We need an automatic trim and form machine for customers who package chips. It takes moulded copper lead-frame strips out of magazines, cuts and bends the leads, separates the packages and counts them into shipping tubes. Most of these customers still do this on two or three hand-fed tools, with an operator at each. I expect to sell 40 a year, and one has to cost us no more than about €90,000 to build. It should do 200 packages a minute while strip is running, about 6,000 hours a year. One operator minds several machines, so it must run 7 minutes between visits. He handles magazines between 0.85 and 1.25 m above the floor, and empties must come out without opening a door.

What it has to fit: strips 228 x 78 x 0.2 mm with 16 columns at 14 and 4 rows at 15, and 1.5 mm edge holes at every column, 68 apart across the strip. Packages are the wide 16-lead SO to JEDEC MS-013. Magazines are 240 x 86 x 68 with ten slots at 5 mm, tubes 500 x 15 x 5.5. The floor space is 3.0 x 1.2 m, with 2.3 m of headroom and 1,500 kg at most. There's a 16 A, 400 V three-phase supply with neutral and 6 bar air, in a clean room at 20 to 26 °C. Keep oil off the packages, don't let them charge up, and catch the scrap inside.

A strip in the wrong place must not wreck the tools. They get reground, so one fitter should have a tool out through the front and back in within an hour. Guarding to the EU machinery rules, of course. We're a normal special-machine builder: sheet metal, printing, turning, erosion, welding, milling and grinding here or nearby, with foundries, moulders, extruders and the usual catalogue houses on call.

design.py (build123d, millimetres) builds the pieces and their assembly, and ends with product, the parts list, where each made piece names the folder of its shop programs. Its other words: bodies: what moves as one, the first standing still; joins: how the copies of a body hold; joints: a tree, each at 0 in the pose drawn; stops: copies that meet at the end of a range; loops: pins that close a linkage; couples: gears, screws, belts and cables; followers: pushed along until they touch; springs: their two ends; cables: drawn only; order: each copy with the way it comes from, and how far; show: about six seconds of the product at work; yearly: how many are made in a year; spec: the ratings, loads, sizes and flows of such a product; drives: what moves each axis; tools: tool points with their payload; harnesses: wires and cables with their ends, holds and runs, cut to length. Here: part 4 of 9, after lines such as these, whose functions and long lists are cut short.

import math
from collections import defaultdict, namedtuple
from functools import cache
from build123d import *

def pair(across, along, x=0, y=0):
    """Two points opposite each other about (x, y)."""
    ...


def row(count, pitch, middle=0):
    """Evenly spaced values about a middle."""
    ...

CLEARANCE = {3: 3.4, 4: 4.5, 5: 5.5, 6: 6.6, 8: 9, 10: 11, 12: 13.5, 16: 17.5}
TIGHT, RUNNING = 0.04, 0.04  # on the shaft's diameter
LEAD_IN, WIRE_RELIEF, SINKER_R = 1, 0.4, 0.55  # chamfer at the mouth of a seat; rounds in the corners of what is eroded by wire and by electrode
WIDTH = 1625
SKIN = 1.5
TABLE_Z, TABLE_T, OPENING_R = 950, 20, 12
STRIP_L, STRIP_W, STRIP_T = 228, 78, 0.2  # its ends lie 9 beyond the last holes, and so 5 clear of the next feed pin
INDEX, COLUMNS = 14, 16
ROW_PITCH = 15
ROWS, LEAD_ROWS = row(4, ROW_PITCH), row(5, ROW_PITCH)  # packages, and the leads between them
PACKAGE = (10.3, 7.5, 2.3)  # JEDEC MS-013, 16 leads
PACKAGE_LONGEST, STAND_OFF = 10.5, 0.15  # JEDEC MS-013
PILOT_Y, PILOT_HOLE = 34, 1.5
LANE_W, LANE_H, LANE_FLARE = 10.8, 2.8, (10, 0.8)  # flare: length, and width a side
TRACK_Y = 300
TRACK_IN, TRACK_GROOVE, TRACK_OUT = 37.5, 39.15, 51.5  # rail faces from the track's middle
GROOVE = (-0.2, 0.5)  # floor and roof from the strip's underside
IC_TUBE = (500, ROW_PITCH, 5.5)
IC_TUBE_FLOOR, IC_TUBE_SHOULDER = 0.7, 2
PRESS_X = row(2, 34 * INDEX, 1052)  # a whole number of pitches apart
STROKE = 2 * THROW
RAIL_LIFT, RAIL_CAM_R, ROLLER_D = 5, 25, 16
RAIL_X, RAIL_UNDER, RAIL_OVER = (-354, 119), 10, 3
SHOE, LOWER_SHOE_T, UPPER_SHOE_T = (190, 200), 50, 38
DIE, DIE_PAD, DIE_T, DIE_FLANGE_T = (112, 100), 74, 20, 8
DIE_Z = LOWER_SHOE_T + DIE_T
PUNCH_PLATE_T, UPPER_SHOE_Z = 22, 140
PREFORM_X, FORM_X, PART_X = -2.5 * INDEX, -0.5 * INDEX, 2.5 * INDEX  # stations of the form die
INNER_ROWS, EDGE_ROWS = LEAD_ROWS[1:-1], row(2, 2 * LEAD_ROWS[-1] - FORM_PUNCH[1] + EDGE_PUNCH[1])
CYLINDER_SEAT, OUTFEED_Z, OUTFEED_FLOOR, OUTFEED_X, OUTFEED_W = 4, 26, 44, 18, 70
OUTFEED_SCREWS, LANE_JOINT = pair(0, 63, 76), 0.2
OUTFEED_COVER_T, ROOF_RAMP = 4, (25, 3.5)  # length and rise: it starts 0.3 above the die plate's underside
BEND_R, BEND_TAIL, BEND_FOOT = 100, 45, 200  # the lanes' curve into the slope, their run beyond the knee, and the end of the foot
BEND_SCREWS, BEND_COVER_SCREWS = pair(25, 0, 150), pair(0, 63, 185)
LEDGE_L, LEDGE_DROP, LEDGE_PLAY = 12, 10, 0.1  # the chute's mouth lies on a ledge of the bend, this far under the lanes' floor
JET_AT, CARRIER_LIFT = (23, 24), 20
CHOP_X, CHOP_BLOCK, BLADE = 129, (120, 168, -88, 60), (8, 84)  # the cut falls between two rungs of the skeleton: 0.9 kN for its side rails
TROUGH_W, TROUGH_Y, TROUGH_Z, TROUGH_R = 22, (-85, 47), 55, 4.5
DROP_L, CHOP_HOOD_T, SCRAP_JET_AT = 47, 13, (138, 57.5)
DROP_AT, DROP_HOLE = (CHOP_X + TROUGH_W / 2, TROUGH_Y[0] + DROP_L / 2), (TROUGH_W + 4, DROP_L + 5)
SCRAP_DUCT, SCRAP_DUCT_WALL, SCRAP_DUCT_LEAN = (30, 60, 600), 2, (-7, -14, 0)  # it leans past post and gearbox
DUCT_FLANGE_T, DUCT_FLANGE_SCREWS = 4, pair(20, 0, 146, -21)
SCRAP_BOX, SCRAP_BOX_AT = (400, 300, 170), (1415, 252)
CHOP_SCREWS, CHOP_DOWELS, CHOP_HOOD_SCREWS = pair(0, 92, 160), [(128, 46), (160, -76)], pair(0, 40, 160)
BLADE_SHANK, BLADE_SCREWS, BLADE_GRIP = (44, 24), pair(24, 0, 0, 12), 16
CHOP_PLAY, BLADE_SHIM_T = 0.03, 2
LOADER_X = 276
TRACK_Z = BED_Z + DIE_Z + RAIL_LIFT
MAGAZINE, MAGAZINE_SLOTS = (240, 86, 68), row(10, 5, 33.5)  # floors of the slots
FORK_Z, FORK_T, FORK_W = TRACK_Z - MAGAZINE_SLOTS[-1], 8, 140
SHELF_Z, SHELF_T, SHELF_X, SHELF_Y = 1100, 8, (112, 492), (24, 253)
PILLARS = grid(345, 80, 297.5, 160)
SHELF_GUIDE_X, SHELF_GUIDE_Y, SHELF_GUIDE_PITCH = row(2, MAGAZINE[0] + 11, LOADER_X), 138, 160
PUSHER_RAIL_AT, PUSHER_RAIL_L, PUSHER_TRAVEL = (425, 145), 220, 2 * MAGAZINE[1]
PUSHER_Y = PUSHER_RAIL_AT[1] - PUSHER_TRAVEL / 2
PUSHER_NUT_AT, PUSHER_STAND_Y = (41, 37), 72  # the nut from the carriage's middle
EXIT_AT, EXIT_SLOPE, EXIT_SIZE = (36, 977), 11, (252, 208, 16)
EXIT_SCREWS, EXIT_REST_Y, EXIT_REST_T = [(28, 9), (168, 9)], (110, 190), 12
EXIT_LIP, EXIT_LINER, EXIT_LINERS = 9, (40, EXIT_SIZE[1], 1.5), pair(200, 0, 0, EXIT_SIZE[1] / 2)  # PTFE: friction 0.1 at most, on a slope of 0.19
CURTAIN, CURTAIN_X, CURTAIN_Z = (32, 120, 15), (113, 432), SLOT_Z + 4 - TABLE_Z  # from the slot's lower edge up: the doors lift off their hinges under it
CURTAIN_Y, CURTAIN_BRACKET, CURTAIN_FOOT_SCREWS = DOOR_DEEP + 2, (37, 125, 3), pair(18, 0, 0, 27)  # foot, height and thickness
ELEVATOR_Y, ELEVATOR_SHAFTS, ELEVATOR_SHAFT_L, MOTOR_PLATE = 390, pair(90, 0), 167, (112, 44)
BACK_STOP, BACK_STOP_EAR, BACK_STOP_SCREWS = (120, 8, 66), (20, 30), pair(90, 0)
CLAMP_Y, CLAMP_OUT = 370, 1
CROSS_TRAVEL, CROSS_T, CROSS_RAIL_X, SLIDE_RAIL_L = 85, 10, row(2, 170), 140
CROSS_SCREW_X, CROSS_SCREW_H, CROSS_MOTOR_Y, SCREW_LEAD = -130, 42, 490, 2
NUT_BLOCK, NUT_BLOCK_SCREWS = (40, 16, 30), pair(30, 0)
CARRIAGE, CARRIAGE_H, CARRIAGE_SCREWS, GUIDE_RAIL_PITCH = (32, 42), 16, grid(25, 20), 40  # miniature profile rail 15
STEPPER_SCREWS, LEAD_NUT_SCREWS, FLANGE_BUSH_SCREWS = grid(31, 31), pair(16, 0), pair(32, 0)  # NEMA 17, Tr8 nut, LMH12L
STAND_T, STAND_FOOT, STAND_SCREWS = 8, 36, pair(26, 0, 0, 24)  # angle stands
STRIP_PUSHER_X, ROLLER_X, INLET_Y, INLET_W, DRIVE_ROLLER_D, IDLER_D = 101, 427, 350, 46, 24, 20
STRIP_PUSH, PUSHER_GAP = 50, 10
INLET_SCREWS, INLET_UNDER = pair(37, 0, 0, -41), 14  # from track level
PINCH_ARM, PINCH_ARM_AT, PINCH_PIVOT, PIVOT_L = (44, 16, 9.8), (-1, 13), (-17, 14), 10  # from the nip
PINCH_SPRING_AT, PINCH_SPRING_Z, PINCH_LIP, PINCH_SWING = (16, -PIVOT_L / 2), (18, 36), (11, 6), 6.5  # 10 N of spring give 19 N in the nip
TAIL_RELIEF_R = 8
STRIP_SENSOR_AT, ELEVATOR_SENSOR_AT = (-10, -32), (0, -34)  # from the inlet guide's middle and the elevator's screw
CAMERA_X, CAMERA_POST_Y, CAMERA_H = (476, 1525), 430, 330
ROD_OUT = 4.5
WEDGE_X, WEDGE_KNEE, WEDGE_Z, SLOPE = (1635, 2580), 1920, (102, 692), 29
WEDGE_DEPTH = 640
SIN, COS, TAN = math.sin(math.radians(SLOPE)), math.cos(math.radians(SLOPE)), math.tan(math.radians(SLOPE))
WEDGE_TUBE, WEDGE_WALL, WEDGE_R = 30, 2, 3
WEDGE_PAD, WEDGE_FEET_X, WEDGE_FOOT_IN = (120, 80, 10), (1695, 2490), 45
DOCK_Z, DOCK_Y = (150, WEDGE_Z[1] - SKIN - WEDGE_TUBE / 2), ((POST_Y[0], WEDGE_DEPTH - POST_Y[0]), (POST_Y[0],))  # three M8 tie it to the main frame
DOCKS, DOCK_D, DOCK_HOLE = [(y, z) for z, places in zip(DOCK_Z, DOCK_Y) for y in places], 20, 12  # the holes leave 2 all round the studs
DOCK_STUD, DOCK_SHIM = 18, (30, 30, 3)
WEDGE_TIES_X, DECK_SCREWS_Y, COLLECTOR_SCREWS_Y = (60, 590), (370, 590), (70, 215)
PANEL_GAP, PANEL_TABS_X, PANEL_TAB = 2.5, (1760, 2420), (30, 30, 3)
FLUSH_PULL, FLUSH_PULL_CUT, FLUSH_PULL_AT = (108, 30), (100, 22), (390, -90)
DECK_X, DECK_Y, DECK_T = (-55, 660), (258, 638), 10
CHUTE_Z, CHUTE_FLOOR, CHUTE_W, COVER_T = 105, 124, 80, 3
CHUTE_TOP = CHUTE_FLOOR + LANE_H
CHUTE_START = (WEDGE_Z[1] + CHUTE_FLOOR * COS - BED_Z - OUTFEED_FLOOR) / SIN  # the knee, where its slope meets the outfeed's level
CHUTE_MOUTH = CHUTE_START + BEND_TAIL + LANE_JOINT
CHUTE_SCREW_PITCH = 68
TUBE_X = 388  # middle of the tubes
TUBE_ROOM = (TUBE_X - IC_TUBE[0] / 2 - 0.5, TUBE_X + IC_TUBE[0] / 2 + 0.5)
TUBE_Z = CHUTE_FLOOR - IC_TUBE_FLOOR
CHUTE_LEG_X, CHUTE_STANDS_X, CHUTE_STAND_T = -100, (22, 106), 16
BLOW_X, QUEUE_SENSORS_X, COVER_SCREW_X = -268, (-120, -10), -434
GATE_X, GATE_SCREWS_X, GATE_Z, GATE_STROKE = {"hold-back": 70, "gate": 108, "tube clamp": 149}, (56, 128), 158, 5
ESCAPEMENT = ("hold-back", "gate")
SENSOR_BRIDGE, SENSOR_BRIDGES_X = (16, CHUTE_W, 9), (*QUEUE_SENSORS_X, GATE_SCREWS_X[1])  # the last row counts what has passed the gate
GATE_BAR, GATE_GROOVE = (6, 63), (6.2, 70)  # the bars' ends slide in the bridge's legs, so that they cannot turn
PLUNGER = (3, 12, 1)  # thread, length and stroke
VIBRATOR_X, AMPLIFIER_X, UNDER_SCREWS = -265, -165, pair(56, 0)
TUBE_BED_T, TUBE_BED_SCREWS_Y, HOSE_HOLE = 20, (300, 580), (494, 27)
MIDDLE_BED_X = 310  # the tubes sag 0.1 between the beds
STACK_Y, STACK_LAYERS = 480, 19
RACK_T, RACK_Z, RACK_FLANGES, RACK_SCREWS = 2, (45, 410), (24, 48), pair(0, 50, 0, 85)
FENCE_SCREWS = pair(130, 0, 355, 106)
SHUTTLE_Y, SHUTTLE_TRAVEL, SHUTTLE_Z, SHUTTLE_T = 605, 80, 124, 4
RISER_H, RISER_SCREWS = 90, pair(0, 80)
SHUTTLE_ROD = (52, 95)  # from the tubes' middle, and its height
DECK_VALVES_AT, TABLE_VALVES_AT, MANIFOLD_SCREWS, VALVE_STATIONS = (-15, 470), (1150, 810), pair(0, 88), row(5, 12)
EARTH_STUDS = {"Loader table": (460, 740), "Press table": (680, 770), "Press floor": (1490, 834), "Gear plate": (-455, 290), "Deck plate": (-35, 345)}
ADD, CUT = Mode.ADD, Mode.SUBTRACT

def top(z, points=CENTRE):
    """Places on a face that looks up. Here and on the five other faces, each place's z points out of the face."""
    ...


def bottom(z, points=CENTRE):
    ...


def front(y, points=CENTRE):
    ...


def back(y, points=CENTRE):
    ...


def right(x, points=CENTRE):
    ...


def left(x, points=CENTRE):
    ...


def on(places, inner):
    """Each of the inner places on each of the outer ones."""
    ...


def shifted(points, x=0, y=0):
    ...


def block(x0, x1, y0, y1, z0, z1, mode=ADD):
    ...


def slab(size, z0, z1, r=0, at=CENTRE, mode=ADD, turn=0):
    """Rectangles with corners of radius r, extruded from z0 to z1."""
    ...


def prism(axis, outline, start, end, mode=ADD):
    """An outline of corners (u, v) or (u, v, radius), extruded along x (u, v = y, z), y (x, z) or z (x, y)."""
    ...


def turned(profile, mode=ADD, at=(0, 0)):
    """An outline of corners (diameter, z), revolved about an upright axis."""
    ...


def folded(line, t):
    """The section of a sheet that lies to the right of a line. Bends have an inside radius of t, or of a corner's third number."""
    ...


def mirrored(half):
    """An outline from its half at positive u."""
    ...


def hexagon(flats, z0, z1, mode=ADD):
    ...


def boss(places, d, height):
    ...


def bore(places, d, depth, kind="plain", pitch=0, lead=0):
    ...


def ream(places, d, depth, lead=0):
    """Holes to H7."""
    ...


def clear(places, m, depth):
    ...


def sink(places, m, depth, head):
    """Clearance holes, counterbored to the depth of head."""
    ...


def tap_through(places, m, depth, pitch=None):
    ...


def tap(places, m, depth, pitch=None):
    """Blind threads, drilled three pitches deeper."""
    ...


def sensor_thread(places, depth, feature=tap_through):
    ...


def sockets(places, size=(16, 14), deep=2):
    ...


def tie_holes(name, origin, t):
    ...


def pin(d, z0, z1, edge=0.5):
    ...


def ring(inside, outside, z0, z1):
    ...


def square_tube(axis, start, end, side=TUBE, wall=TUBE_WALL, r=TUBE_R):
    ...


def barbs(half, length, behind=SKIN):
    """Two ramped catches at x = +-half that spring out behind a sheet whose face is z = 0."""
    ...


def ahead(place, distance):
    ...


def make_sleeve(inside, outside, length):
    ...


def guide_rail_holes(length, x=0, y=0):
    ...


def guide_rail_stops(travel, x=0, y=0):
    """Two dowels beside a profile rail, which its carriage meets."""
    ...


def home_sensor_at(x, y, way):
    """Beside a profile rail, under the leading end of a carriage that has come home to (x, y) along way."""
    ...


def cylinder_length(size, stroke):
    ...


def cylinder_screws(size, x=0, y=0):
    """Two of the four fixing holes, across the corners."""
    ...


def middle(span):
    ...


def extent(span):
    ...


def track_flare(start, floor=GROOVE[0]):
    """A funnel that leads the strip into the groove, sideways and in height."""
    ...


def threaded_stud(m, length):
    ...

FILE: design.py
def make_carrier():
    """Four fingers that take the packages from the separation insert down to the outfeed."""
    with BuildPart() as carrier:
        slab((9.6, extent((ROWS[0], ROWS[-1])) + 7), 0, 6)
        slab((9.6, 7), 6, OUTFEED_FLOOR - CYLINDER_SEAT - ROD_OUT, at=[(0, y) for y in ROWS])
        sink(top(6), 4, 6, 4)
    return carrier.part


def outfeed_blank():
    """Four lanes. Under the die plate a gallery feeds a jet of air into the end of each."""
    floor, high, end, start = OUTFEED_FLOOR - OUTFEED_Z, LOWER_SHOE_T - OUTFEED_Z, SHOE[0] / 2, PART_X - 6.5
    prism("y", [(OUTFEED_X, 0), (end, 0), (end, floor + LANE_H), (DIE[0] / 2, floor + LANE_H), (DIE[0] / 2, high), (OUTFEED_X, high)], -OUTFEED_W / 2, OUTFEED_W / 2)
    slab((2 * (end - start), LANE_W), floor, high, 2.2, [(end, y) for y in ROWS], CUT)
    slab((3, 52), high - 5, high, 1.4, [(JET_AT[0], 0)], CUT)
    slab((8, 2.5), high - 5, high, at=[(JET_AT[0] + 4, y) for y in ROWS], mode=CUT)
    slab((13, 57), 0, 14, 3.2, [(PART_X, 0)], CUT)
    tap(bottom(0, [JET_AT]), 5, 6)
    bore(bottom(0, [JET_AT]), 2.5, high - 5)
    clear(top(floor + LANE_H, OUTFEED_SCREWS), 3, floor + LANE_H)


def make_outfeed():
    with BuildPart() as track:
        outfeed_blank()
        slab((10, 7.4), 0, OUTFEED_FLOOR - OUTFEED_Z, WIRE_RELIEF / 2, [(PART_X, y) for y in ROWS], CUT)  # for the carrier's fingers
    return track.part


def roof_ramp():
    start, (length, rise) = DIE[0] / 2 + LANE_JOINT, ROOF_RAMP
    return [(start, 0), (start + length, 0), (start, rise)]


def make_outfeed_cover():
    """Over each lane a ramp of 8 degrees leads the packages down under the roof."""
    (start, _), *_ = roof_ramp()
    with BuildPart() as cover:
        block(start, SHOE[0] / 2, -OUTFEED_W / 2, OUTFEED_W / 2, 0, OUTFEED_COVER_T)
        for y in ROWS:
            prism("y", roof_ramp(), y - LANE_W / 2, y + LANE_W / 2, CUT)
        clear(top(OUTFEED_COVER_T, OUTFEED_SCREWS), 3, OUTFEED_COVER_T)
    return cover.part


def bend_knee():
    """Where the level of the lanes' floor meets the chute's, seen from the form press; its x runs down the slope."""
    return Pos(WEDGE_KNEE + CHUTE_START * COS + CHUTE_FLOOR * SIN - PRESS_X[1], 0, OUTFEED_FLOOR) * Rot(0, SLOPE, 0)


def on_slope(along, rise):
    """A point (x, z) from the knee."""
    at = (bend_knee() * Pos(along, 0, rise)).position
    return at.X, at.Z


def bend_line(rise, tail=BEND_TAIL):
    """From the die to the chute, at a height over the lanes' floor."""
    level = OUTFEED_FLOOR + rise
    return [(SHOE[0] / 2 + LANE_JOINT, level), (bend_knee().position.X + rise * math.tan(math.radians(SLOPE / 2)), level, BEND_R + rise), on_slope(tail, rise)]


def ledge_rebate():
    beyond = BEND_TAIL + 2 * LEDGE_L
    return [on_slope(BEND_TAIL, -LEDGE_DROP), on_slope(beyond, -LEDGE_DROP), on_slope(beyond, 2 * LANE_H), on_slope(BEND_TAIL, 2 * LANE_H)]


def lane_flares(x, floor):
    """Lead-ins at the mouths of the four lanes."""
    (length, wider), half = LANE_FLARE, LANE_W / 2
    for y in ROWS:
        prism("z", [(x, y - half - wider), (x + length, y - half), (x + length, y + half), (x, y + half + wider)], floor, floor + LANE_H, CUT)


def outfeed_bend_blank(tail=BEND_TAIL + LEDGE_L):
    """With the level part of its lanes."""
    (start, under), *belly = bend_line(CHUTE_Z - CHUTE_FLOOR, tail)
    prism("y", bend_line(LANE_H, tail) + belly[::-1] + [(BEND_FOOT, under, 10.5), (BEND_FOOT, 0), (start, 0)], -OUTFEED_W / 2, OUTFEED_W / 2)
    for y in ROWS:
        block(start, 2 * BEND_FOOT, y - LANE_W / 2, y + LANE_W / 2, OUTFEED_FLOOR, OUTFEED_FLOOR + LANE_H, CUT)
    lane_flares(start, OUTFEED_FLOOR)


def make_outfeed_bend():
    """Stands on the bed and curves the lanes down into the chute, which lies on its ledge."""
    with BuildPart() as track:
        outfeed_bend_blank()
        prism("y", ledge_rebate(), -OUTFEED_W / 2, OUTFEED_W / 2, CUT)
        for y in ROWS:
            prism("y", bend_line(0) + bend_line(2 * LANE_H)[::-1], y - LANE_W / 2, y + LANE_W / 2, CUT)
        tap(top(OUTFEED_FLOOR + LANE_H, BEND_COVER_SCREWS), 3, 7)
        tap(bottom(0, BEND_SCREWS), 6, 14)
    return track.part


def make_bend_cover():
    """Roofs the lanes all the way round the curve. The camera sees the leads through its slots."""
    with BuildPart() as cover:
        prism("y", bend_line(LANE_H) + bend_line(LANE_H + COVER_T)[::-1], -OUTFEED_W / 2, OUTFEED_W / 2)
        face = OUTFEED_FLOOR + LANE_H + COVER_T
        for width, rows in ((9, INNER_ROWS), (4, row(2, 2 * LEAD_ROWS[-1] - 5))):
            slab((20, width), face - COVER_T, face, 1.5, [(BEND_FOOT + 6, y) for y in rows], CUT)
        clear(top(face, BEND_COVER_SCREWS), 3, COVER_T)
    return cover.part


def trough(z0, z1):
    slab((TROUGH_W, extent(TROUGH_Y)), z0, z1, TROUGH_R, [(DROP_AT[0], middle(TROUGH_Y))], CUT)


def scrap_jet():
    return back(CHOP_BLOCK[3], [SCRAP_JET_AT])


def chopper_anvil_blank():
    x0, x1, y0, y1 = CHOP_BLOCK
    block(x0, x1, y0, y1, 0, DIE_Z)
    block(x0, x1, *row(2, OUTFEED_W + 0.1), 0, LOWER_SHOE_T + 1, CUT)  # lines up the outfeed bend
    trough(TROUGH_Z, DIE_Z)
    tap(scrap_jet(), 5, 5)
    bore(scrap_jet(), 2, y1 - TROUGH_Y[1])
    sink(top(DIE_Z, CHOP_SCREWS), 6, DIE_Z, 30)
    tap(top(DIE_Z, CHOP_HOOD_SCREWS), 4, 10)
    ream(bottom(0, CHOP_DOWELS), 8, 26)


def make_chopper_anvil():
    """Bridges the outfeed. The skeleton is cut over the trough's first edge; while the blade is down, a jet shoots the offcut lengthwise into the drop shaft."""
    with BuildPart() as bridge:
        chopper_anvil_blank()
        slab((TROUGH_W, DROP_L), 0, TROUGH_Z, TROUGH_R, [DROP_AT], CUT)
    return bridge.part


def make_chopper_hood():
    """Closes the trough round the blade, so that the jet's air leaves down the shaft. An offcut needs 13 of the 25 of headroom to tip in."""
    _, x1, y0, y1 = CHOP_BLOCK
    with BuildPart() as hood:
        block(CHOP_X - 3, x1, y0, y1 - 6, 0, CHOP_HOOD_T)
        trough(0, CHOP_HOOD_T - COVER_T)
        slab((2 * BLADE[0] + 3, BLADE[1] + 3), 0, CHOP_HOOD_T, TROUGH_R, [(CHOP_X, 0)], CUT)
        sink(top(CHOP_HOOD_T, CHOP_HOOD_SCREWS), 4, CHOP_HOOD_T, 4.5)
    return hood.part

def make_chopper_blade():
    """Hangs on its shim at x = 0, with a ledge under the upper shoe that takes the cut; its edge is bevelled. The exit sensor lies beside its shank."""
    edge, low, (thick, width), (shank, high) = CHOP_X + CHOP_PLAY - SHOE[0] / 2 - BLADE_SHIM_T, DIE_Z + STROKE - UPPER_SHOE_Z - 1.5, BLADE, BLADE_SHANK
    with BuildPart() as blade:
        prism("y", [(0, 0), (-8, 0), (-8, -8), (edge, -8, 3), (edge, low), (edge + thick, low + 2), (edge + thick, high), (0, high)], -width / 2, width / 2)
        prism("x", mirrored([(width / 2, low), (width / 2, -12), (shank / 2, -12, 8.5), (shank / 2, high)]), -8, edge + thick, Mode.INTERSECT)
        sink(right(edge + thick, BLADE_SCREWS), 8, edge + thick, edge + thick - BLADE_GRIP)
    return blade.part


def make_blade_shim():
    """Ground at try-out until a feeler foil shows the blade's clearance to the anvil. It stays with its die."""
    with BuildPart() as shim:
        slab(BLADE_SHANK, 0, BLADE_SHIM_T, 2, [(0, BLADE_SHANK[1] / 2)])
        clear(top(BLADE_SHIM_T, BLADE_SCREWS), 8, BLADE_SHIM_T)
    return shim.part


def make_duct_flange():
    (x, y), (width, length, _) = DROP_AT, SCRAP_DUCT
    with BuildPart() as flange:
        prism("z", [(x - 19, y - 33, 3), (x + 26, y - 33, 3), (x + 26, y + 50, 3), (x - 19, y + 50, 3)], 0, DUCT_FLANGE_T)
        slab((width - 2 * SCRAP_DUCT_WALL, length - 3 * SCRAP_DUCT_WALL), 0, DUCT_FLANGE_T, 3, [DROP_AT], CUT)
        clear(top(DUCT_FLANGE_T, DUCT_FLANGE_SCREWS), 6, DUCT_FLANGE_T)
    return flange.part


def scrap_duct_mouth():
    """The way that is up once the duct leans."""
    return ahead(Rot(*SCRAP_DUCT_LEAN).inverse(), 1)


def make_scrap_duct():
    width, deep, length = SCRAP_DUCT
    with BuildPart() as duct:
        slab((width, deep), -length, width, 2 * SCRAP_DUCT_WALL)
        slab((width - 2 * SCRAP_DUCT_WALL, deep - 2 * SCRAP_DUCT_WALL), -length, width, SCRAP_DUCT_WALL, mode=CUT)
        split(bisect_by=Plane((0, 0, 0), z_dir=scrap_duct_mouth()), keep=Keep.BOTTOM)
    return duct.part


def make_scrap_box():
    length, width, high = SCRAP_BOX
    with BuildPart() as box:
        slab((length - 12, width - 12), 0, high, 10)
        slab((length, width), high - 12, high, 16)  # rim
        slab((length - 17, width - 17), 2.5, high, 7.5, mode=CUT)
    return box.part


# ---------------------------------------------------------------- Magazine loader
def pusher_stand_place():
    return Pos(PUSHER_RAIL_AT[0] + PUSHER_NUT_AT[0], PUSHER_STAND_Y)


def shelf_guide_screws():
    return [(x, y) for x in SHELF_GUIDE_X for y in row(2, SHELF_GUIDE_PITCH, SHELF_GUIDE_Y)]


def make_magazine_shelf():
    """In the table's x and y, with its top on z = 0. The notch lets the clamp jaw in."""
    (x0, x1), (y0, y1) = SHELF_X, SHELF_Y
    with BuildPart() as shelf:
        prism("z", [(x0, y0, 4), (x1, y0, 4), (x1, y1 + 8, 4), (402, y1 + 8), (402, y1, 4), (x0, y1, 4)], -SHELF_T, 0)
        slab((70, 32), -SHELF_T, 0, 6, [(LOADER_X, y1)], CUT)
        sink(top(0, PILLARS), 5, SHELF_T, 5)
        clear(on([pusher_stand_place()], top(0, STAND_SCREWS)), 5, SHELF_T)
        tap_through(top(0, shelf_guide_screws()), 4, SHELF_T)
        tap_through(top(0, guide_rail_holes(PUSHER_RAIL_L, *PUSHER_RAIL_AT)), 3, SHELF_T)
        ream(top(0, guide_rail_stops(PUSHER_TRAVEL, *PUSHER_RAIL_AT)), 4, SHELF_T)
        sensor_thread(top(0, home_sensor_at(PUSHER_RAIL_AT[0], PUSHER_Y, -1)), SHELF_T)
    return shelf.part


def make_shelf_pillar():
    length = SHELF_Z - SHELF_T - TABLE_Z
    with BuildPart() as pillar:
        turned([*threaded_stud(8, 16), (16, 0), (16, length - 0.5), (15, length), (0, length)])
        tap(top(length), 5, 15)
        bore(front(-8, [(0, 20)]), 5, 16)  # for a tommy bar
    return pillar.part


def make_shelf_guide():
    with BuildPart() as guide:
        slab((10, 224), 0, 12, 3)
        sink(top(12, pair(0, SHELF_GUIDE_PITCH)), 4, 12, 4.5)
    return guide.part


def make_pusher_paddle():
    face, (x, y) = TRACK_Y - MAGAZINE[1] / 2 - PUSHER_TRAVEL - PUSHER_Y, PUSHER_NUT_AT
    with BuildPart() as paddle:
        prism("z", [(-220, face - 14, 3), (-20, -18), (16, -18, 3), (16, y - 8, 4), (x + 20, y - 8, 3), (x + 20, y + 8, 3), (-8, y + 8, 3), (-16, 18, 4), (-30, 18, 3.5), (-30, face), (-220, face, 3)], 0, CROSS_T)
        sink(top(CROSS_T, CARRIAGE_SCREWS), 3, CROSS_T, 4)
        clear(top(CROSS_T, shifted(NUT_BLOCK_SCREWS, x, y)), 4, CROSS_T)
    return paddle.part


def make_exit_slide():
    """Its top lies on z = 0, and the fork sinks through the notch. Like the shelf it holds two magazines, which wait at the lip behind the door's slot."""
    width, length, high = EXIT_SIZE
    with BuildPart() as slide:
        prism("y", folded([(SKIN - width / 2, high), (SKIN - width / 2, 0), (width / 2 - SKIN, 0), (width / 2 - SKIN, high)], SKIN), 0, length)
        prism("x", folded([(-2 * SKIN, EXIT_LIP), (-2 * SKIN, 0), (SKIN, 0)], SKIN), 2 * SKIN - width / 2, width / 2 - 2 * SKIN)
        slab((FORK_W + 10, 152), -SKIN, 0, 4, [(0, length)], CUT)
        clear(right(width / 2, EXIT_SCREWS), 4, width)
    return slide.part


def make_exit_liner():
    with BuildPart() as liner:
        slab(EXIT_LINER, 0, EXIT_LINER[2])
    return liner.part


def exit_slide_place():
    return Pos(0, EXIT_AT[0], EXIT_AT[1] - TABLE_Z) * Rot(EXIT_SLOPE, 0, 0)


def make_exit_rest():
    with BuildPart() as rest:
        prism("x", [(45, 0), (220, 0), (220, 80, 3), (45, 46, 3)], -EXIT_REST_T / 2, EXIT_REST_T / 2)
        tap_through(on([exit_slide_place()], right(EXIT_REST_T / 2, EXIT_SCREWS)), 4, EXIT_REST_T)
        tap(bottom(0, [(0, y) for y in EXIT_REST_Y]), 5, 12)
    return rest.part


def curtain_lead(way):
    deep, length, wide = CURTAIN
    return (left if way > 0 else right)(-way * deep / 2, [(-wide / 2, CURTAIN_Z + 12 - length / 2)])


def make_curtain_stick(way):
    """Its bracket stands on the table and holds it inside the door's pan. Its beams run along x, the given way."""
    (deep, length, wide), (foot, high, t) = CURTAIN, CURTAIN_BRACKET
    with BuildPart() as stick:
        prism("x", folded([(foot, 0), (0, 0), (0, high)], t), -deep / 2, deep / 2)
        clear(top(t, CURTAIN_FOOT_SCREWS), 5, t)
        block(-deep / 2, deep / 2, -wide, 0, *row(2, length, CURTAIN_Z))
        slab((1, wide - 6), *row(2, length - 4, CURTAIN_Z), at=[(way * deep / 2, -wide / 2)], mode=CUT)  # optics
    return stick.part


def make_cross_slide():
    with BuildPart() as plate:
        prism("z", [(-152, 25, 4), (-152, -25, 4), (-10, -25, 7), (-10, -43, 6), (10, -43, 6), (10, -25, 7), (104, -25, 4), (104, 25, 4)], 0, CROSS_T)
        ream(top(CROSS_T, ELEVATOR_SHAFTS), 21, CROSS_T)
        tap_through(on(top(CROSS_T, ELEVATOR_SHAFTS), top(0, FLANGE_BUSH_SCREWS)), 4, CROSS_T)
        bore(top(CROSS_T), 10.5, CROSS_T)
        tap_through(top(CROSS_T, LEAD_NUT_SCREWS), 3, CROSS_T)
        sensor_thread(top(CROSS_T, [ELEVATOR_SENSOR_AT]), CROSS_T)
        for x in CROSS_RAIL_X:
            sink(top(CROSS_T, shifted(CARRIAGE_SCREWS, x)), 3, CROSS_T, 4)
        clear(top(CROSS_T, shifted(NUT_BLOCK_SCREWS, CROSS_SCREW_X)), 4, CROSS_T)
    return plate.part


def make_nut_block():
    axis = back(NUT_BLOCK[1] / 2, [(0, CROSS_SCREW_H - CARRIAGE_H - CROSS_T)])
    with BuildPart() as holder:
        slab(NUT_BLOCK, 0, NUT_BLOCK[2])
        bore(axis, 10.5, NUT_BLOCK[1])
        tap_through(on(axis, top(0, LEAD_NUT_SCREWS)), 3, NUT_BLOCK[1])
        tap(bottom(0, NUT_BLOCK_SCREWS), 4, 12)
    return holder.part


def angle_stand(width, height, holes=clear):
    """An upright with its face on y = 0 and its foot toward +y."""
    prism("x", [(0, 0), (STAND_FOOT, 0), (STAND_FOOT, STAND_T), (STAND_T, STAND_T, 8.5), (STAND_T, height), (0, height)], -width / 2, width / 2)
    holes(top(STAND_T, STAND_SCREWS), 5, STAND_T)


def stepper_seat(face, t):
    """NEMA 17 pilot and screws, counterbored on the side away from the motor."""
    ream(face, 22, t)
    sink(on(face, top(0, STEPPER_SCREWS)), 3, t, t - 4.5)


def make_motor_stand():
    with BuildPart() as stand:
        angle_stand(INLET_W, CROSS_SCREW_H + 23, tap_through)
        stepper_seat(back(STAND_T, [(0, CROSS_SCREW_H)]), STAND_T)
    return stand.part


def make_elevator_shaft():
    with BuildPart() as shaft:
        pin(12 - RUNNING, 0, ELEVATOR_SHAFT_L)
        tap(bottom(0) + top(ELEVATOR_SHAFT_L), 5, 15)
    return shaft.part


def make_elevator_motor_plate():
    with BuildPart() as plate:
        slab(MOTOR_PLATE, 0, STAND_T, 4)
        stepper_seat(top(STAND_T), STAND_T)
        sink(bottom(0, ELEVATOR_SHAFTS), 5, STAND_T, 5)
    return plate.part


def back_stop_y():
    return (MAGAZINE[1] + BACK_STOP[1]) / 2


def make_magazine_fork():
    """The magazine stands on z = 0, about the origin."""
    with BuildPart() as fork:
        prism("z", mirrored([(FORK_W / 2, -MAGAZINE[1] / 2, 4), (FORK_W / 2, ELEVATOR_Y - TRACK_Y + 16, 4)]), -FORK_T, 0)
        sink(top(0, shifted(ELEVATOR_SHAFTS, 0, ELEVATOR_Y - TRACK_Y)), 5, FORK_T, 5)
        bore(top(0, [(0, ELEVATOR_Y - TRACK_Y)]), 10, FORK_T)  # for the lead screw
        sink(bottom(-FORK_T, shifted(BACK_STOP_SCREWS, 0, back_stop_y()) + cylinder_screws(16, 0, CLAMP_Y - TRACK_Y)), 4, FORK_T, 4)
    return fork.part


def make_back_stop():
    """The clamp's tubes are tied to its ear."""
    (length, thick, high), (wide, tall) = BACK_STOP, BACK_STOP_EAR
    end = length / 2
    with BuildPart() as plate:
        prism("y", [(-end, 0), (end, 0), (end, high + tall), (end - wide, high + tall), (end - wide, high, 7), (-end, high)], -thick / 2, thick / 2)
        tap(bottom(0, BACK_STOP_SCREWS), 4, 9)
    return plate.part


def clamp_jaw_z():
    """Height of the jaw's seat on its rod, above the fork."""
    return cylinder_length(16, 10) + ROD_OUT + CLAMP_OUT


def make_clamp_jaw():
    """Slides along the back stop, which keeps it from turning. It bears on the magazine's rear wall only, and lets it tip out onto the exit slide."""
    face, lip = TRACK_Y + MAGAZINE[1] / 2 + BACK_STOP[1] + 0.2 - CLAMP_Y, MAGAZINE[2] - clamp_jaw_z()
    with BuildPart() as jaw:
        prism("x", [(face, 0), (9, 0), (9, lip + 8), (-33, lip + 8), (-33, lip), (face, lip)], -25, 25)
        sink(top(lip + 8), 4, lip + 8, lip - 4)
    return jaw.part


def make_magazine():
    length, width, high = MAGAZINE
    slots = [corner for z in MAGAZINE_SLOTS for corner in ((TRACK_IN, z), (TRACK_GROOVE + 0.2, z), (TRACK_GROOVE + 0.2, z + 2.5), (TRACK_IN, z + 2.5))]
    with BuildPart() as magazine:
        prism("x", mirrored([(width / 2, 0, 2), (width / 2, high, 2)]), -length / 2, length / 2)
        prism("x", mirrored([(TRACK_IN, 3)] + slots + [(TRACK_IN, high - 3)]), -length / 2, length / 2, CUT)
    return magazine.part


def make_lead_frame_strip():
    columns = row(COLUMNS, INDEX)
    with BuildPart() as strip:
        slab((STRIP_L, STRIP_W), 0, STRIP_T)
        slab(PACKAGE, (STRIP_T - PACKAGE[2]) / 2, (STRIP_T + PACKAGE[2]) / 2, at=[(x, y) for x in columns for y in ROWS])
        bore(top(STRIP_T, [(x, y) for x in columns for y in (-PILOT_Y, PILOT_Y)]), PILOT_HOLE, STRIP_T)
    return strip.part


def make_strip_pusher_stand():
    level = TRACK_Z - TABLE_Z
    with BuildPart() as stand:
        angle_stand(40, level + 16)
        bore(front(0, [(0, level)]), 10, STAND_T)
        sink(front(0, cylinder_screws(12, 0, level)), 4, STAND_T, 4)
    return stand.part


def pusher_pin_length():
    return LOADER_X - STRIP_L / 2 - PUSHER_GAP - (STRIP_PUSHER_X - STAND_T + ROD_OUT)


def make_strip_pusher_pin():
    length = pusher_pin_length()
    with BuildPart() as pusher:
        turned([*threaded_stud(3, 7), (5, 0), (5, length - 1), (4, length), (0, length)])
    return pusher.part


def make_inlet_stand():
    """The pinch spring bears under its lip, on a screw that guides it and limits the arm's lift."""
    level, (reach, thick) = TRACK_Z - TABLE_Z, PINCH_LIP
    high = level + PINCH_SPRING_Z[1] + thick
    with BuildPart() as stand:
        angle_stand(INLET_W, high)
        block(-INLET_W / 2, INLET_W / 2, -reach, 0, high - thick, high)
        tap_through(top(high, [PINCH_SPRING_AT]), 4, thick)
        stepper_seat(front(0, [(0, level - DRIVE_ROLLER_D / 2)]), STAND_T)
        tap_through(front(0, shifted([PINCH_PIVOT], 0, level)), 5, STAND_T)
        clear(front(0, shifted(INLET_SCREWS, 0, level)), 4, STAND_T)
    return stand.part


def inlet_guide_blank():
    wall = INLET_Y - TRACK_Y
    prism("x", [(-TRACK_OUT, -INLET_UNDER), (20, -INLET_UNDER, 8.5), (20, -47), (wall, -47), (wall, RAIL_OVER), (-TRACK_OUT, RAIL_OVER)], -INLET_W / 2, INLET_W / 2)


def make_inlet_guide():
    """A short fixed track, with the strip's underside on z = 0; the rollers reach the strip's rear edge through the notch."""
    wall = INLET_Y - TRACK_Y
    channel = mirrored([(TRACK_IN, -5), (TRACK_IN, GROOVE[0] - 0.3), (TRACK_GROOVE, GROOVE[0] - 0.3), (TRACK_GROOVE, GROOVE[1]), (TRACK_IN, GROOVE[1]), (TRACK_IN, RAIL_OVER)])
    with BuildPart() as guide:
        inlet_guide_blank()
        prism("x", channel, -INLET_W / 2, INLET_W / 2, CUT)
        track_flare(-INLET_W / 2, GROOVE[0] - 0.3)
        slab((INLET_W, 2 * TRACK_GROOVE), -RAIL_LIFT, GROOVE[1], TAIL_RELIEF_R, [(INLET_W / 2, 0)], CUT)  # lets the tail sink with the rails
        slab((28, 44), -47, RAIL_OVER, 6.5, [(0, wall)], CUT)
        sensor_thread(bottom(-INLET_UNDER, [STRIP_SENSOR_AT]), INLET_UNDER - RAIL_LIFT)
        tap(back(wall, INLET_SCREWS), 4, 10)
    return guide.part


def make_drive_roller():
    with BuildPart() as roller:
        turned([(5, 0), (16, 0), (16, 11), (DRIVE_ROLLER_D, 11), (DRIVE_ROLLER_D, 17), (5, 17)])
        tap_through(back(8, [(0, 5)]), 3, 8)
    return roller.part


def make_pinch_arm():
    """Seen from the front, with the nip at the origin. It carries the idler between its pivot and its spring."""
    (_, wide, thick), (_, y) = PINCH_ARM, PINCH_ARM_AT
    with BuildPart() as arm:
        slab(PINCH_ARM, -thick / 2, thick / 2, 1, [PINCH_ARM_AT])
        ream(top(thick / 2, [PINCH_PIVOT]), 6, thick)
        tap_through(top(thick / 2, [(0, IDLER_D / 2)]), 5, thick)
        bore(back(y + wide / 2, [(PINCH_SPRING_AT[0], 0)]), 7, y + wide / 2 - PINCH_SPRING_Z[0], "flat")
    return arm.part


def make_pinch_spring():
    return make_sleeve(4.4, 6, extent(PINCH_SPRING_Z))


def make_pinch_roller_stud():
    with BuildPart() as stud:
        turned([(0, -7), (5, -7), (5, 0), (10, 0), (10, 2), (6, 2), (6, 8.2), (9, 8.2), (9, 10), (0, 10)])
        hexagon(3, 7.5, 10, CUT)
    return stud.part


def make_pinch_roller():
    with BuildPart() as wheel:
        ring(6.1, IDLER_D, 2.1, 8.1)
    return wheel.part


def make_camera_post():
    with BuildPart() as post:
        angle_stand(40, CAMERA_H + 30)
        prism("y", mirrored([(2.75, CAMERA_H - 50, 2.7), (2.75, CAMERA_H + 20, 2.7)]), 0, STAND_T, CUT)  # slot for focusing
    return post.part


def camera_reach():
    return CAMERA_POST_Y - TRACK_Y - 14.5


def make_camera_arm():
    """From the post at y = 0 to the camera's back."""
    reach = camera_reach()
    with BuildPart() as arm:
        prism("z", mirrored([(6, 0), (6, 6 - reach), (15, 6 - reach), (15, -reach)]), -15, 15)
        tap(back(0, pair(0, 16)), 5, 12)
        clear(front(-reach, pair(20, 0)), 3, 6)
    return arm.part


def make_camera():
    with BuildPart() as camera:
        slab((29, 29), -21, 21, 2)
        turned([(0, -21), (25, -21), (25, -26), (32, -26), (32, -70), (26, -70), (26, -67), (0, -67)])  # C-mount lens
        bore(back(14.5, pair(20, 0)), 3, 5)
        sockets(top(21))
    return camera.part


def make_ring_light():
    with BuildPart() as light:
        turned([(32, -60), (70, -60), (70, -80), (62, -80), (36, -72), (32, -72)])
    return light.part


# ---------------------------------------------------------------- Tube loader: wedge cabinet
def wedge_top(x, under=0):
    """Height at x of the line that runs a given distance under the slope."""
    return WEDGE_Z[1] - (x - WEDGE_KNEE) * TAN - under / COS


def knee_x(under):
    """Where flat top and slope meet, a given distance under both."""
    return WEDGE_KNEE - under * math.tan(math.radians(SLOPE / 2))


def wedge_tube(length, start=0, end=0):
    """A tube along x. Its ends are mitred through the axis; a positive angle lengthens the top."""
    a, b, half = math.tan(math.radians(start)), math.tan(math.radians(end)), WEDGE_TUBE
    square_tube("x", -half, length + half, WEDGE_TUBE, WEDGE_WALL, WEDGE_R)
    prism("y", [(a * half, -half), (length - b * half, -half), (length + b * half, half), (-a * half, half)], -half, half, Mode.INTERSECT)


def make_wedge_sill():
    with BuildPart() as tube:
        wedge_tube(extent(WEDGE_X) - 2 * SKIN)
    return tube.part


def make_wedge_tall_post():
    with BuildPart() as tube:
        wedge_tube(extent(WEDGE_Z) - SKIN - 2 * WEDGE_TUBE)
    return tube.part


def make_wedge_low_post():
    with BuildPart() as tube:
        wedge_tube(wedge_top(WEDGE_X[1] - SKIN - WEDGE_TUBE / 2, SKIN + WEDGE_TUBE) - WEDGE_Z[0] - WEDGE_TUBE, end=SLOPE)
    return tube.part


def make_wedge_top_rail():
    with BuildPart() as tube:
        wedge_tube(knee_x(SKIN + WEDGE_TUBE / 2) - WEDGE_X[0] - SKIN, end=SLOPE / 2)
    return tube.part


def make_wedge_slope_rail():
    with BuildPart() as tube:
        wedge_tube((WEDGE_X[1] - SKIN - 1 - knee_x(SKIN + WEDGE_TUBE / 2)) / COS, SLOPE / 2, -SLOPE)
    return tube.part


def wedge_tie(docks=()):
    with BuildPart() as tie:
        square_tube("y", WEDGE_TUBE, WEDGE_DEPTH - WEDGE_TUBE, WEDGE_TUBE, WEDGE_WALL, WEDGE_R)
        for y in docks:
            bore(left(-WEDGE_TUBE / 2, [(y, 0)]), DOCK_HOLE, WEDGE_WALL)
            bore(right(WEDGE_TUBE / 2, [(y, 0)]), 22, WEDGE_WALL)  # lets the nut and its socket through
    return tie.part


def make_wedge_tie():
    return wedge_tie()


def make_lower_docking_tie():
    return wedge_tie(DOCK_Y[0])


def make_upper_docking_tie():
    return wedge_tie(DOCK_Y[1])


def make_docking_boss():
    """Welded to the main frame, it reaches through the end panel; its stud goes on into the wedge."""
    length = WEDGE_X[0] - DOCK_SHIM[2] - WIDTH + SKIN
    with BuildPart() as dock:
        turned([*threaded_stud(8, DOCK_STUD), (DOCK_D, 0), (DOCK_D, length - 0.5), (DOCK_D - 1, length), (0, length)])
    return dock.part


def make_docking_shim():
    """Drops over a stud once the chute is seated. It is cut from the sheet, 1 to 5 thick, that fills the gap, so that the nut draws nothing out of place."""
    with BuildPart() as shim:
        slab(DOCK_SHIM, 0, DOCK_SHIM[2], 3)
        with BuildSketch():
            SlotCenterPoint((0, -DOCK_SHIM[1] / 2), (0, 0), CLEARANCE[8])
        extrude(amount=DOCK_SHIM[2], mode=CUT)
    return shim.part


def make_deck_tie():
    with BuildPart() as bar:
        block(-WEDGE_TUBE / 2, WEDGE_TUBE / 2, WEDGE_TUBE, WEDGE_DEPTH - WEDGE_TUBE, -DECK_T, 0)
        tap_through(top(0, [(0, y) for y in COLLECTOR_SCREWS_Y + DECK_SCREWS_Y]), 5, DECK_T)
    return bar.part


def make_wedge_foot_plate():
    with BuildPart() as plate:
        slab(WEDGE_PAD, -WEDGE_PAD[2], 0, 2, [(0, WEDGE_PAD[1] / 2 - WEDGE_FOOT_IN)])
        tap_through(top(0), 16, WEDGE_PAD[2])
    return plate.part


def make_wedge_corner_plate():
    """Lies inside the frame's low corners, flush with the sills."""
    with BuildPart() as plate:
        block(-30, 30, WEDGE_TUBE - WEDGE_FOOT_IN, 30, 0, WEDGE_PAD[2])
        tap_through(bottom(0), 16, WEDGE_PAD[2])
    return plate.part


def deck_screws(rows):
    return [(x, y) for x in WEDGE_TIES_X for y in rows]


def make_wedge_skin():
    """Top, slope and low end in one sheet, with the origin at the front of the slope's upper edge."""
    end = WEDGE_X[1] - WEDGE_KNEE
    with BuildPart() as skin:
        prism("y", folded([(WEDGE_X[0] - WEDGE_KNEE, 0), (0, 0, 1), (end, -end * TAN), (end, -extent(WEDGE_Z))], SKIN), 0, WEDGE_DEPTH)
        clear(on([Rot(0, SLOPE, 0)], top(0, deck_screws(COLLECTOR_SCREWS_Y + DECK_SCREWS_Y))), 6, SKIN)
    return skin.part


def make_wedge_end_sheet():
    with BuildPart() as sheet:
        slab((WEDGE_DEPTH, extent(WEDGE_Z) - SKIN), -SKIN, 0)
        bore(top(0, [(WEDGE_DEPTH / 2 - y, z - middle(WEDGE_Z) + SKIN / 2) for y, z in DOCKS]), DOCK_HOLE, SKIN)
    return sheet.part


def flush_pull_at():
    along, under = FLUSH_PULL_AT
    return along * COS + under * SIN, under * COS - along * SIN


def make_wedge_side_panel():
    """Stands on the sill inside the frame; its origin is the slope's upper edge."""
    inset = SKIN + WEDGE_TUBE + PANEL_GAP
    x0, x1, low, high = WEDGE_X[0] + inset, WEDGE_X[1] - inset, WEDGE_Z[0] + WEDGE_TUBE, WEDGE_Z[1] - inset
    with BuildPart() as panel:
        prism("z", shifted([(x0, low), (x1, low), (x1, wedge_top(x1, inset)), (knee_x(inset), high), (x0, high)], -WEDGE_KNEE, -WEDGE_Z[1]), -SKIN, 0)
        slab(FLUSH_PULL_CUT, -SKIN, 0, at=[flush_pull_at()], mode=CUT, turn=-SLOPE)
    return panel.part


def make_panel_tab():
    with BuildPart() as tab:
        slab(PANEL_TAB, -PANEL_TAB[2], 0)
    return tab.part


def make_flush_pull():
    length, width = FLUSH_PULL_CUT
    with BuildPart() as pull:
        slab(FLUSH_PULL[::-1], 0, 2, 2)
        slab((width - 0.4, length - 0.4), -14, 0, 1)
        barbs(width / 2 - 0.2, 24)
        slab((width - 3, length - 3), -12.5, 2, 2, mode=CUT)
    return pull.part


# ---------------------------------------------------------------- Tube loader: chute, gates, tube stack and collector, in the deck's x
def chute_screws(*places):
    return [(x, y) for x in places for y in row(2, CHUTE_SCREW_PITCH)]


def tube_beds_x():
    return TUBE_ROOM[0] + TUBE_BED_T / 2, MIDDLE_BED_X, TUBE_ROOM[1] - TUBE_BED_T / 2


def riser_at():
    return TUBE_X, SHUTTLE_Y - SHUTTLE_TRAVEL / 2


def shuttle_stand_place():
    rear = SHUTTLE_Y - CARRIAGE[1] / 2 - SHUTTLE_TRAVEL - ROD_OUT - cylinder_length(20, SHUTTLE_TRAVEL)
    return Pos(TUBE_X + SHUTTLE_ROD[0], rear, DECK_T) * Rot(0, 0, 180)


def deck_underside_screws():
    return shifted(chute_screws(*CHUTE_STANDS_X), 0, TRACK_Y) + [(x, y) for x in tube_beds_x() for y in TUBE_BED_SCREWS_Y] + shifted(RISER_SCREWS, *riser_at())


def make_deck_plate():
    with BuildPart() as plate:
        slab((extent(DECK_X), extent(DECK_Y)), 0, DECK_T, 4, [(middle(DECK_X), middle(DECK_Y))])
        clear(top(DECK_T, deck_screws(DECK_SCREWS_Y)), 5, DECK_T)
        sink(bottom(0, deck_underside_screws()), 5, DECK_T, 5.5)
        tap_through(on([shuttle_stand_place()], top(0, STAND_SCREWS)), 5, DECK_T)
        tap_through(top(DECK_T, shifted(MANIFOLD_SCREWS, *DECK_VALVES_AT)), 4, DECK_T)
        tap_through(top(DECK_T, [EARTH_STUDS["Deck plate"]]), 6, DECK_T)
        tie_holes("Deck plate", top(DECK_T), DECK_T)
    return plate.part


def make_chute_stand():
    high = CHUTE_Z - DECK_T
    with BuildPart() as stand:
        slab((CHUTE_STAND_T, CHUTE_W), 0, high)
        prism("x", mirrored([(22, 22, 8), (22, high - 22, 8)]), -CHUTE_STAND_T, CHUTE_STAND_T, CUT)
        tap(bottom(0, chute_screws(0)), 5, 14)
        tap(top(high, chute_screws(0)), 4, 14)
    return stand.part


def make_chute_leg():
    """Hangs from the chute at z = 0; its foot is cut to stand on the wedge's flat top."""
    half = CHUTE_STAND_T / 2
    with BuildPart() as leg:
        prism("y", [(-half, 0), (-half, (CHUTE_LEG_X - half) * TAN - CHUTE_Z), (half, (CHUTE_LEG_X + half) * TAN - CHUTE_Z), (half, 0)], -CHUTE_W / 2, CHUTE_W / 2)
        prism("x", mirrored([(22, -130, 8), (22, -22, 8)]), -CHUTE_STAND_T, CHUTE_STAND_T, CUT)
        tap(top(0, chute_screws(0)), 4, 14)
    return leg.part


def cover_screws():
    return chute_screws(COVER_SCREW_X, BLOW_X, *QUEUE_SENSORS_X, *GATE_SCREWS_X)


def make_chute():
    """Four hard-anodised lanes; a flared recess under the upper end lands on the outfeed bend's ledge, which alone locates the tube loader."""
    floor, high, end = CHUTE_FLOOR - CHUTE_Z, CHUTE_TOP - CHUTE_Z, TUBE_ROOM[0] - 0.2
    half = (OUTFEED_W + LEDGE_PLAY) / 2
    recess = mirrored([(half + 2, CHUTE_MOUTH), (half, CHUTE_MOUTH + 4), (half, CHUTE_MOUTH + LEDGE_L + 5, 4.2)])
    with BuildPart() as chute:
        block(CHUTE_MOUTH, end, -CHUTE_W / 2, CHUTE_W / 2, 0, high)
        for y in ROWS:
            block(CHUTE_MOUTH, end, y - LANE_W / 2, y + LANE_W / 2, floor, high, CUT)
        lane_flares(CHUTE_MOUTH, floor)
        prism("z", [(x, y, *radius) for y, x, *radius in recess], 0, floor - LEDGE_DROP, CUT)
        sink(top(high, chute_screws(CHUTE_LEG_X, *CHUTE_STANDS_X)), 4, high, 5)
        tap(top(high, cover_screws()), 4, 10)
        tap(bottom(0, shifted(UNDER_SCREWS, VIBRATOR_X) + shifted(UNDER_SCREWS, AMPLIFIER_X)), 4, 10)
    return chute.part


def make_chute_cover():
    with BuildPart() as cover:
        block(CHUTE_MOUTH, TUBE_ROOM[0] - 0.2, -CHUTE_W / 2, CHUTE_W / 2, 0, COVER_T)
        clear(top(COVER_T, cover_screws()), 4, COVER_T)
        slab((100, 3), 0, COVER_T, 1.4, [(x, y) for x in (-370, -185) for y in ROWS], CUT)  # to see and free a jam
        slab((7, 4), 0, COVER_T, at=[(GATE_X[name], y) for name in ESCAPEMENT for y in ROWS], mode=CUT)
        bore(top(COVER_T, [(x, y) for x in (BLOW_X, *SENSOR_BRIDGES_X) for y in ROWS]), 3, COVER_T)
    return cover.part


def make_blow_block():
    """Its groove feeds the four jets in the cover."""
    with BuildPart() as manifold:
        slab((50, CHUTE_W), 0, 18, 3)
        slab((6, 54), 0, 4, 2.9, mode=CUT)
        sink(top(18, chute_screws(0)), 4, 18, 9)
        tap_through(top(18), 5, 14)
    return manifold.part


def make_sensor_bridge():
    high = SENSOR_BRIDGE[2]
    with BuildPart() as bridge:
        slab(SENSOR_BRIDGE, 0, high, 2)
        clear(top(high, chute_screws(0)), 4, high)
        tap_through(top(high, [(0, y) for y in ROWS]), 4, high)
    return bridge.part


def make_fibre_head():
    with BuildPart() as head:
        turned([(0, 0), (4, 0), (4, 14), (3, 14), (3, 26), (0, 26)])
        hexagon(7, 9, 11.5)
    return head.part


def make_chute_vibrator():
    with BuildPart() as vibrator:
        prism("y", mirrored([(35, 0), (35, 8), (21, 8), (21, 42, 12)]), -12, 12)
        clear(top(8, UNDER_SCREWS), 4, 8)
        bore(front(-12, [(0, 24)]), 5, 5)
    return vibrator.part


def fibre_ports():
    return front(-35, [(x, z) for x in row(3, 14) for z in row(4, -6, 18)])


def make_fibre_amplifier():
    with BuildPart() as amplifier:
        slab((66, 70), 0, 8, 3)
        slab((44, 70), 8, 32, 3)
        clear(top(8, UNDER_SCREWS), 4, 8)
        bore(fibre_ports(), 2.2, 8)
    return amplifier.part


def make_gate_bridge():
    """Stands on the chute's cover at z = 0 and on the last sensor bridge, and overhangs the mouths of the tubes."""
    high = GATE_Z - CHUTE_TOP - COVER_T
    start, foot, end = GATE_SCREWS_X[0] - 8, GATE_SCREWS_X[1] + 8, GATE_X["tube clamp"] + 15
    with BuildPart() as bridge:
        prism("y", [(start, 0), (foot, 0), (foot, high - STAND_T), (end, high - STAND_T), (end, high), (start, high)], -CHUTE_W / 2, CHUTE_W / 2)
        block(start, foot, -28, 28, 0, high - STAND_T, CUT)
        block(foot - SENSOR_BRIDGE[0] - 1, foot, -CHUTE_W / 2, CHUTE_W / 2, 0, SENSOR_BRIDGE[2], CUT)
        slab(GATE_GROOVE, 0, high - STAND_T, 3.05, [(GATE_X[name], 0) for name in ESCAPEMENT], CUT)
        bore(top(high, [(SENSOR_BRIDGES_X[-1], y) for y in ROWS]), 5, STAND_T)  # for the fibre heads
        sink(top(high, chute_screws(*GATE_SCREWS_X)), 4, high, high - 19)
        for x in GATE_X.values():
            bore(top(high, [(x, 0)]), 10, STAND_T)
            sink(bottom(high - STAND_T, cylinder_screws(12, x)), 4, STAND_T, 4)
    return bridge.part


def gate_bar():
    slab((GATE_BAR[0], 6), -5, 0)
    slab(GATE_BAR, -11, -5)
    clear(top(0), 3, 11)


def make_gate_comb():
    """Hangs from a cylinder's rod at z = 0, with a finger over each lane."""
    length = GATE_Z - ROD_OUT - GATE_STROKE - CHUTE_FLOOR - 0.5
    with BuildPart() as comb:
        gate_bar()
        slab((GATE_BAR[0], 3), -length, -11, at=[(0, y) for y in ROWS])
    return comb.part


def plunger_noses():
    """Under the hold-back's rod. With the rod out, a package presses each pin in by half its stroke."""
    return bottom(CHUTE_FLOOR + STAND_OFF + PACKAGE[2] + PLUNGER[2] / 2 - (GATE_Z - ROD_OUT - GATE_STROKE), [(0, y) for y in ROWS])

def make_holdback_bar():
    """Carries a spring plunger over each lane. The cylinder runs to its own stop, and each package is held with 3 N whatever its height."""
    with BuildPart() as bar:
        gate_bar()
        slab((GATE_BAR[0], ROW_PITCH + 7), -17, -11, at=pair(0, 2 * ROW_PITCH))
        tap_through(bottom(-17, [(0, y) for y in ROWS]), PLUNGER[0], 12)
    return bar.part


def make_spring_plunger():
    d, length, stroke = PLUNGER
    with BuildPart() as plunger:
        pin(d, -length, 0, 0.3)
        boss(top(0), 1, stroke)
        fillet(plunger.edges().sort_by(Axis.Z)[-1], 0.4)
        slab((d, 0.4), -length, 0.5 - length, mode=CUT)
    return plunger.part


def make_tube_clamp_comb():
    """Its wedges enter between the tubes' shoulders and draw the four mouths onto the lanes from 1.6 either way. Its back slides on the gate bridge."""
    pad, root, tip = TUBE_Z + IC_TUBE[2] + GATE_STROKE + ROD_OUT - GATE_Z, IC_TUBE_SHOULDER - 0.05, 0.35
    wedges = [corner for y in LEAD_ROWS[3:] for corner in ((y - root, pad), (y - tip, pad + tip - root), (y + tip, pad + tip - root), (y + root, pad))]
    end, bridge = LEAD_ROWS[-1] + root, GATE_SCREWS_X[1] + 8.1 - GATE_X["tube clamp"]
    with BuildPart() as comb:
        prism("x", mirrored([(3.5, -11), (3.5, pad), *wedges, (end, -5), (3, -5), (3, 0)]), -3, 3)
        block(bridge, -3, -end, end, -11, -5)
        clear(top(0), 3, 11)
    return comb.part


def fill_edge():
    """Front of the four tubes that are being filled."""
    return TRACK_Y - len(ROWS) * ROW_PITCH / 2


def make_tube_bed():
    """One of three that carry the tubes; full ones slide off its nose into the collector."""
    high, edge = TUBE_Z - DECK_T, fill_edge() - 2
    with BuildPart() as bed:
        prism("x", [(edge, 0), (630, 0), (630, high), (edge, high), (edge - 33, high - 23), (edge - 33, high - 33), (edge, high - 43, 9)], -TUBE_BED_T / 2, TUBE_BED_T / 2)
        tap(bottom(0, [(0, y) for y in TUBE_BED_SCREWS_Y]), 5, 14)
        bore(right(TUBE_BED_T / 2, shifted([HOSE_HOLE], 0, -DECK_T)), 25, TUBE_BED_T)
        tap_through(right(TUBE_BED_T / 2, shifted(RACK_SCREWS, STACK_Y, -DECK_T)), 6, TUBE_BED_T)
        tap_through(right(TUBE_BED_T / 2, shifted(FENCE_SCREWS, 0, -DECK_T)), 5, TUBE_BED_T)
    return bed.part


def tube_rack(hand):
    """A channel whose web lies against x = 0 and whose flanges point along x to the given hand. They end one tube above the bed."""
    half, (near, far) = len(ROWS) * ROW_PITCH / 2 + 0.8, RACK_FLANGES
    section = folded([(far, half), (0, half), (0, -half), (near, -half)], RACK_T)
    prism("z", [(hand * corner[0], *corner[1:]) for corner in section], TUBE_Z + IC_TUBE[2] + 1, RACK_Z[1])
    block(-hand * RACK_T, 0, 3 - half, half - 3, *RACK_Z)
    clear(right(RACK_T, RACK_SCREWS), 6, 2 * RACK_T)


def make_upper_tube_rack():
    with BuildPart() as rack:
        tube_rack(1)
    return rack.part


def make_lower_tube_rack():
    with BuildPart() as rack:
        tube_rack(-1)
    return rack.part
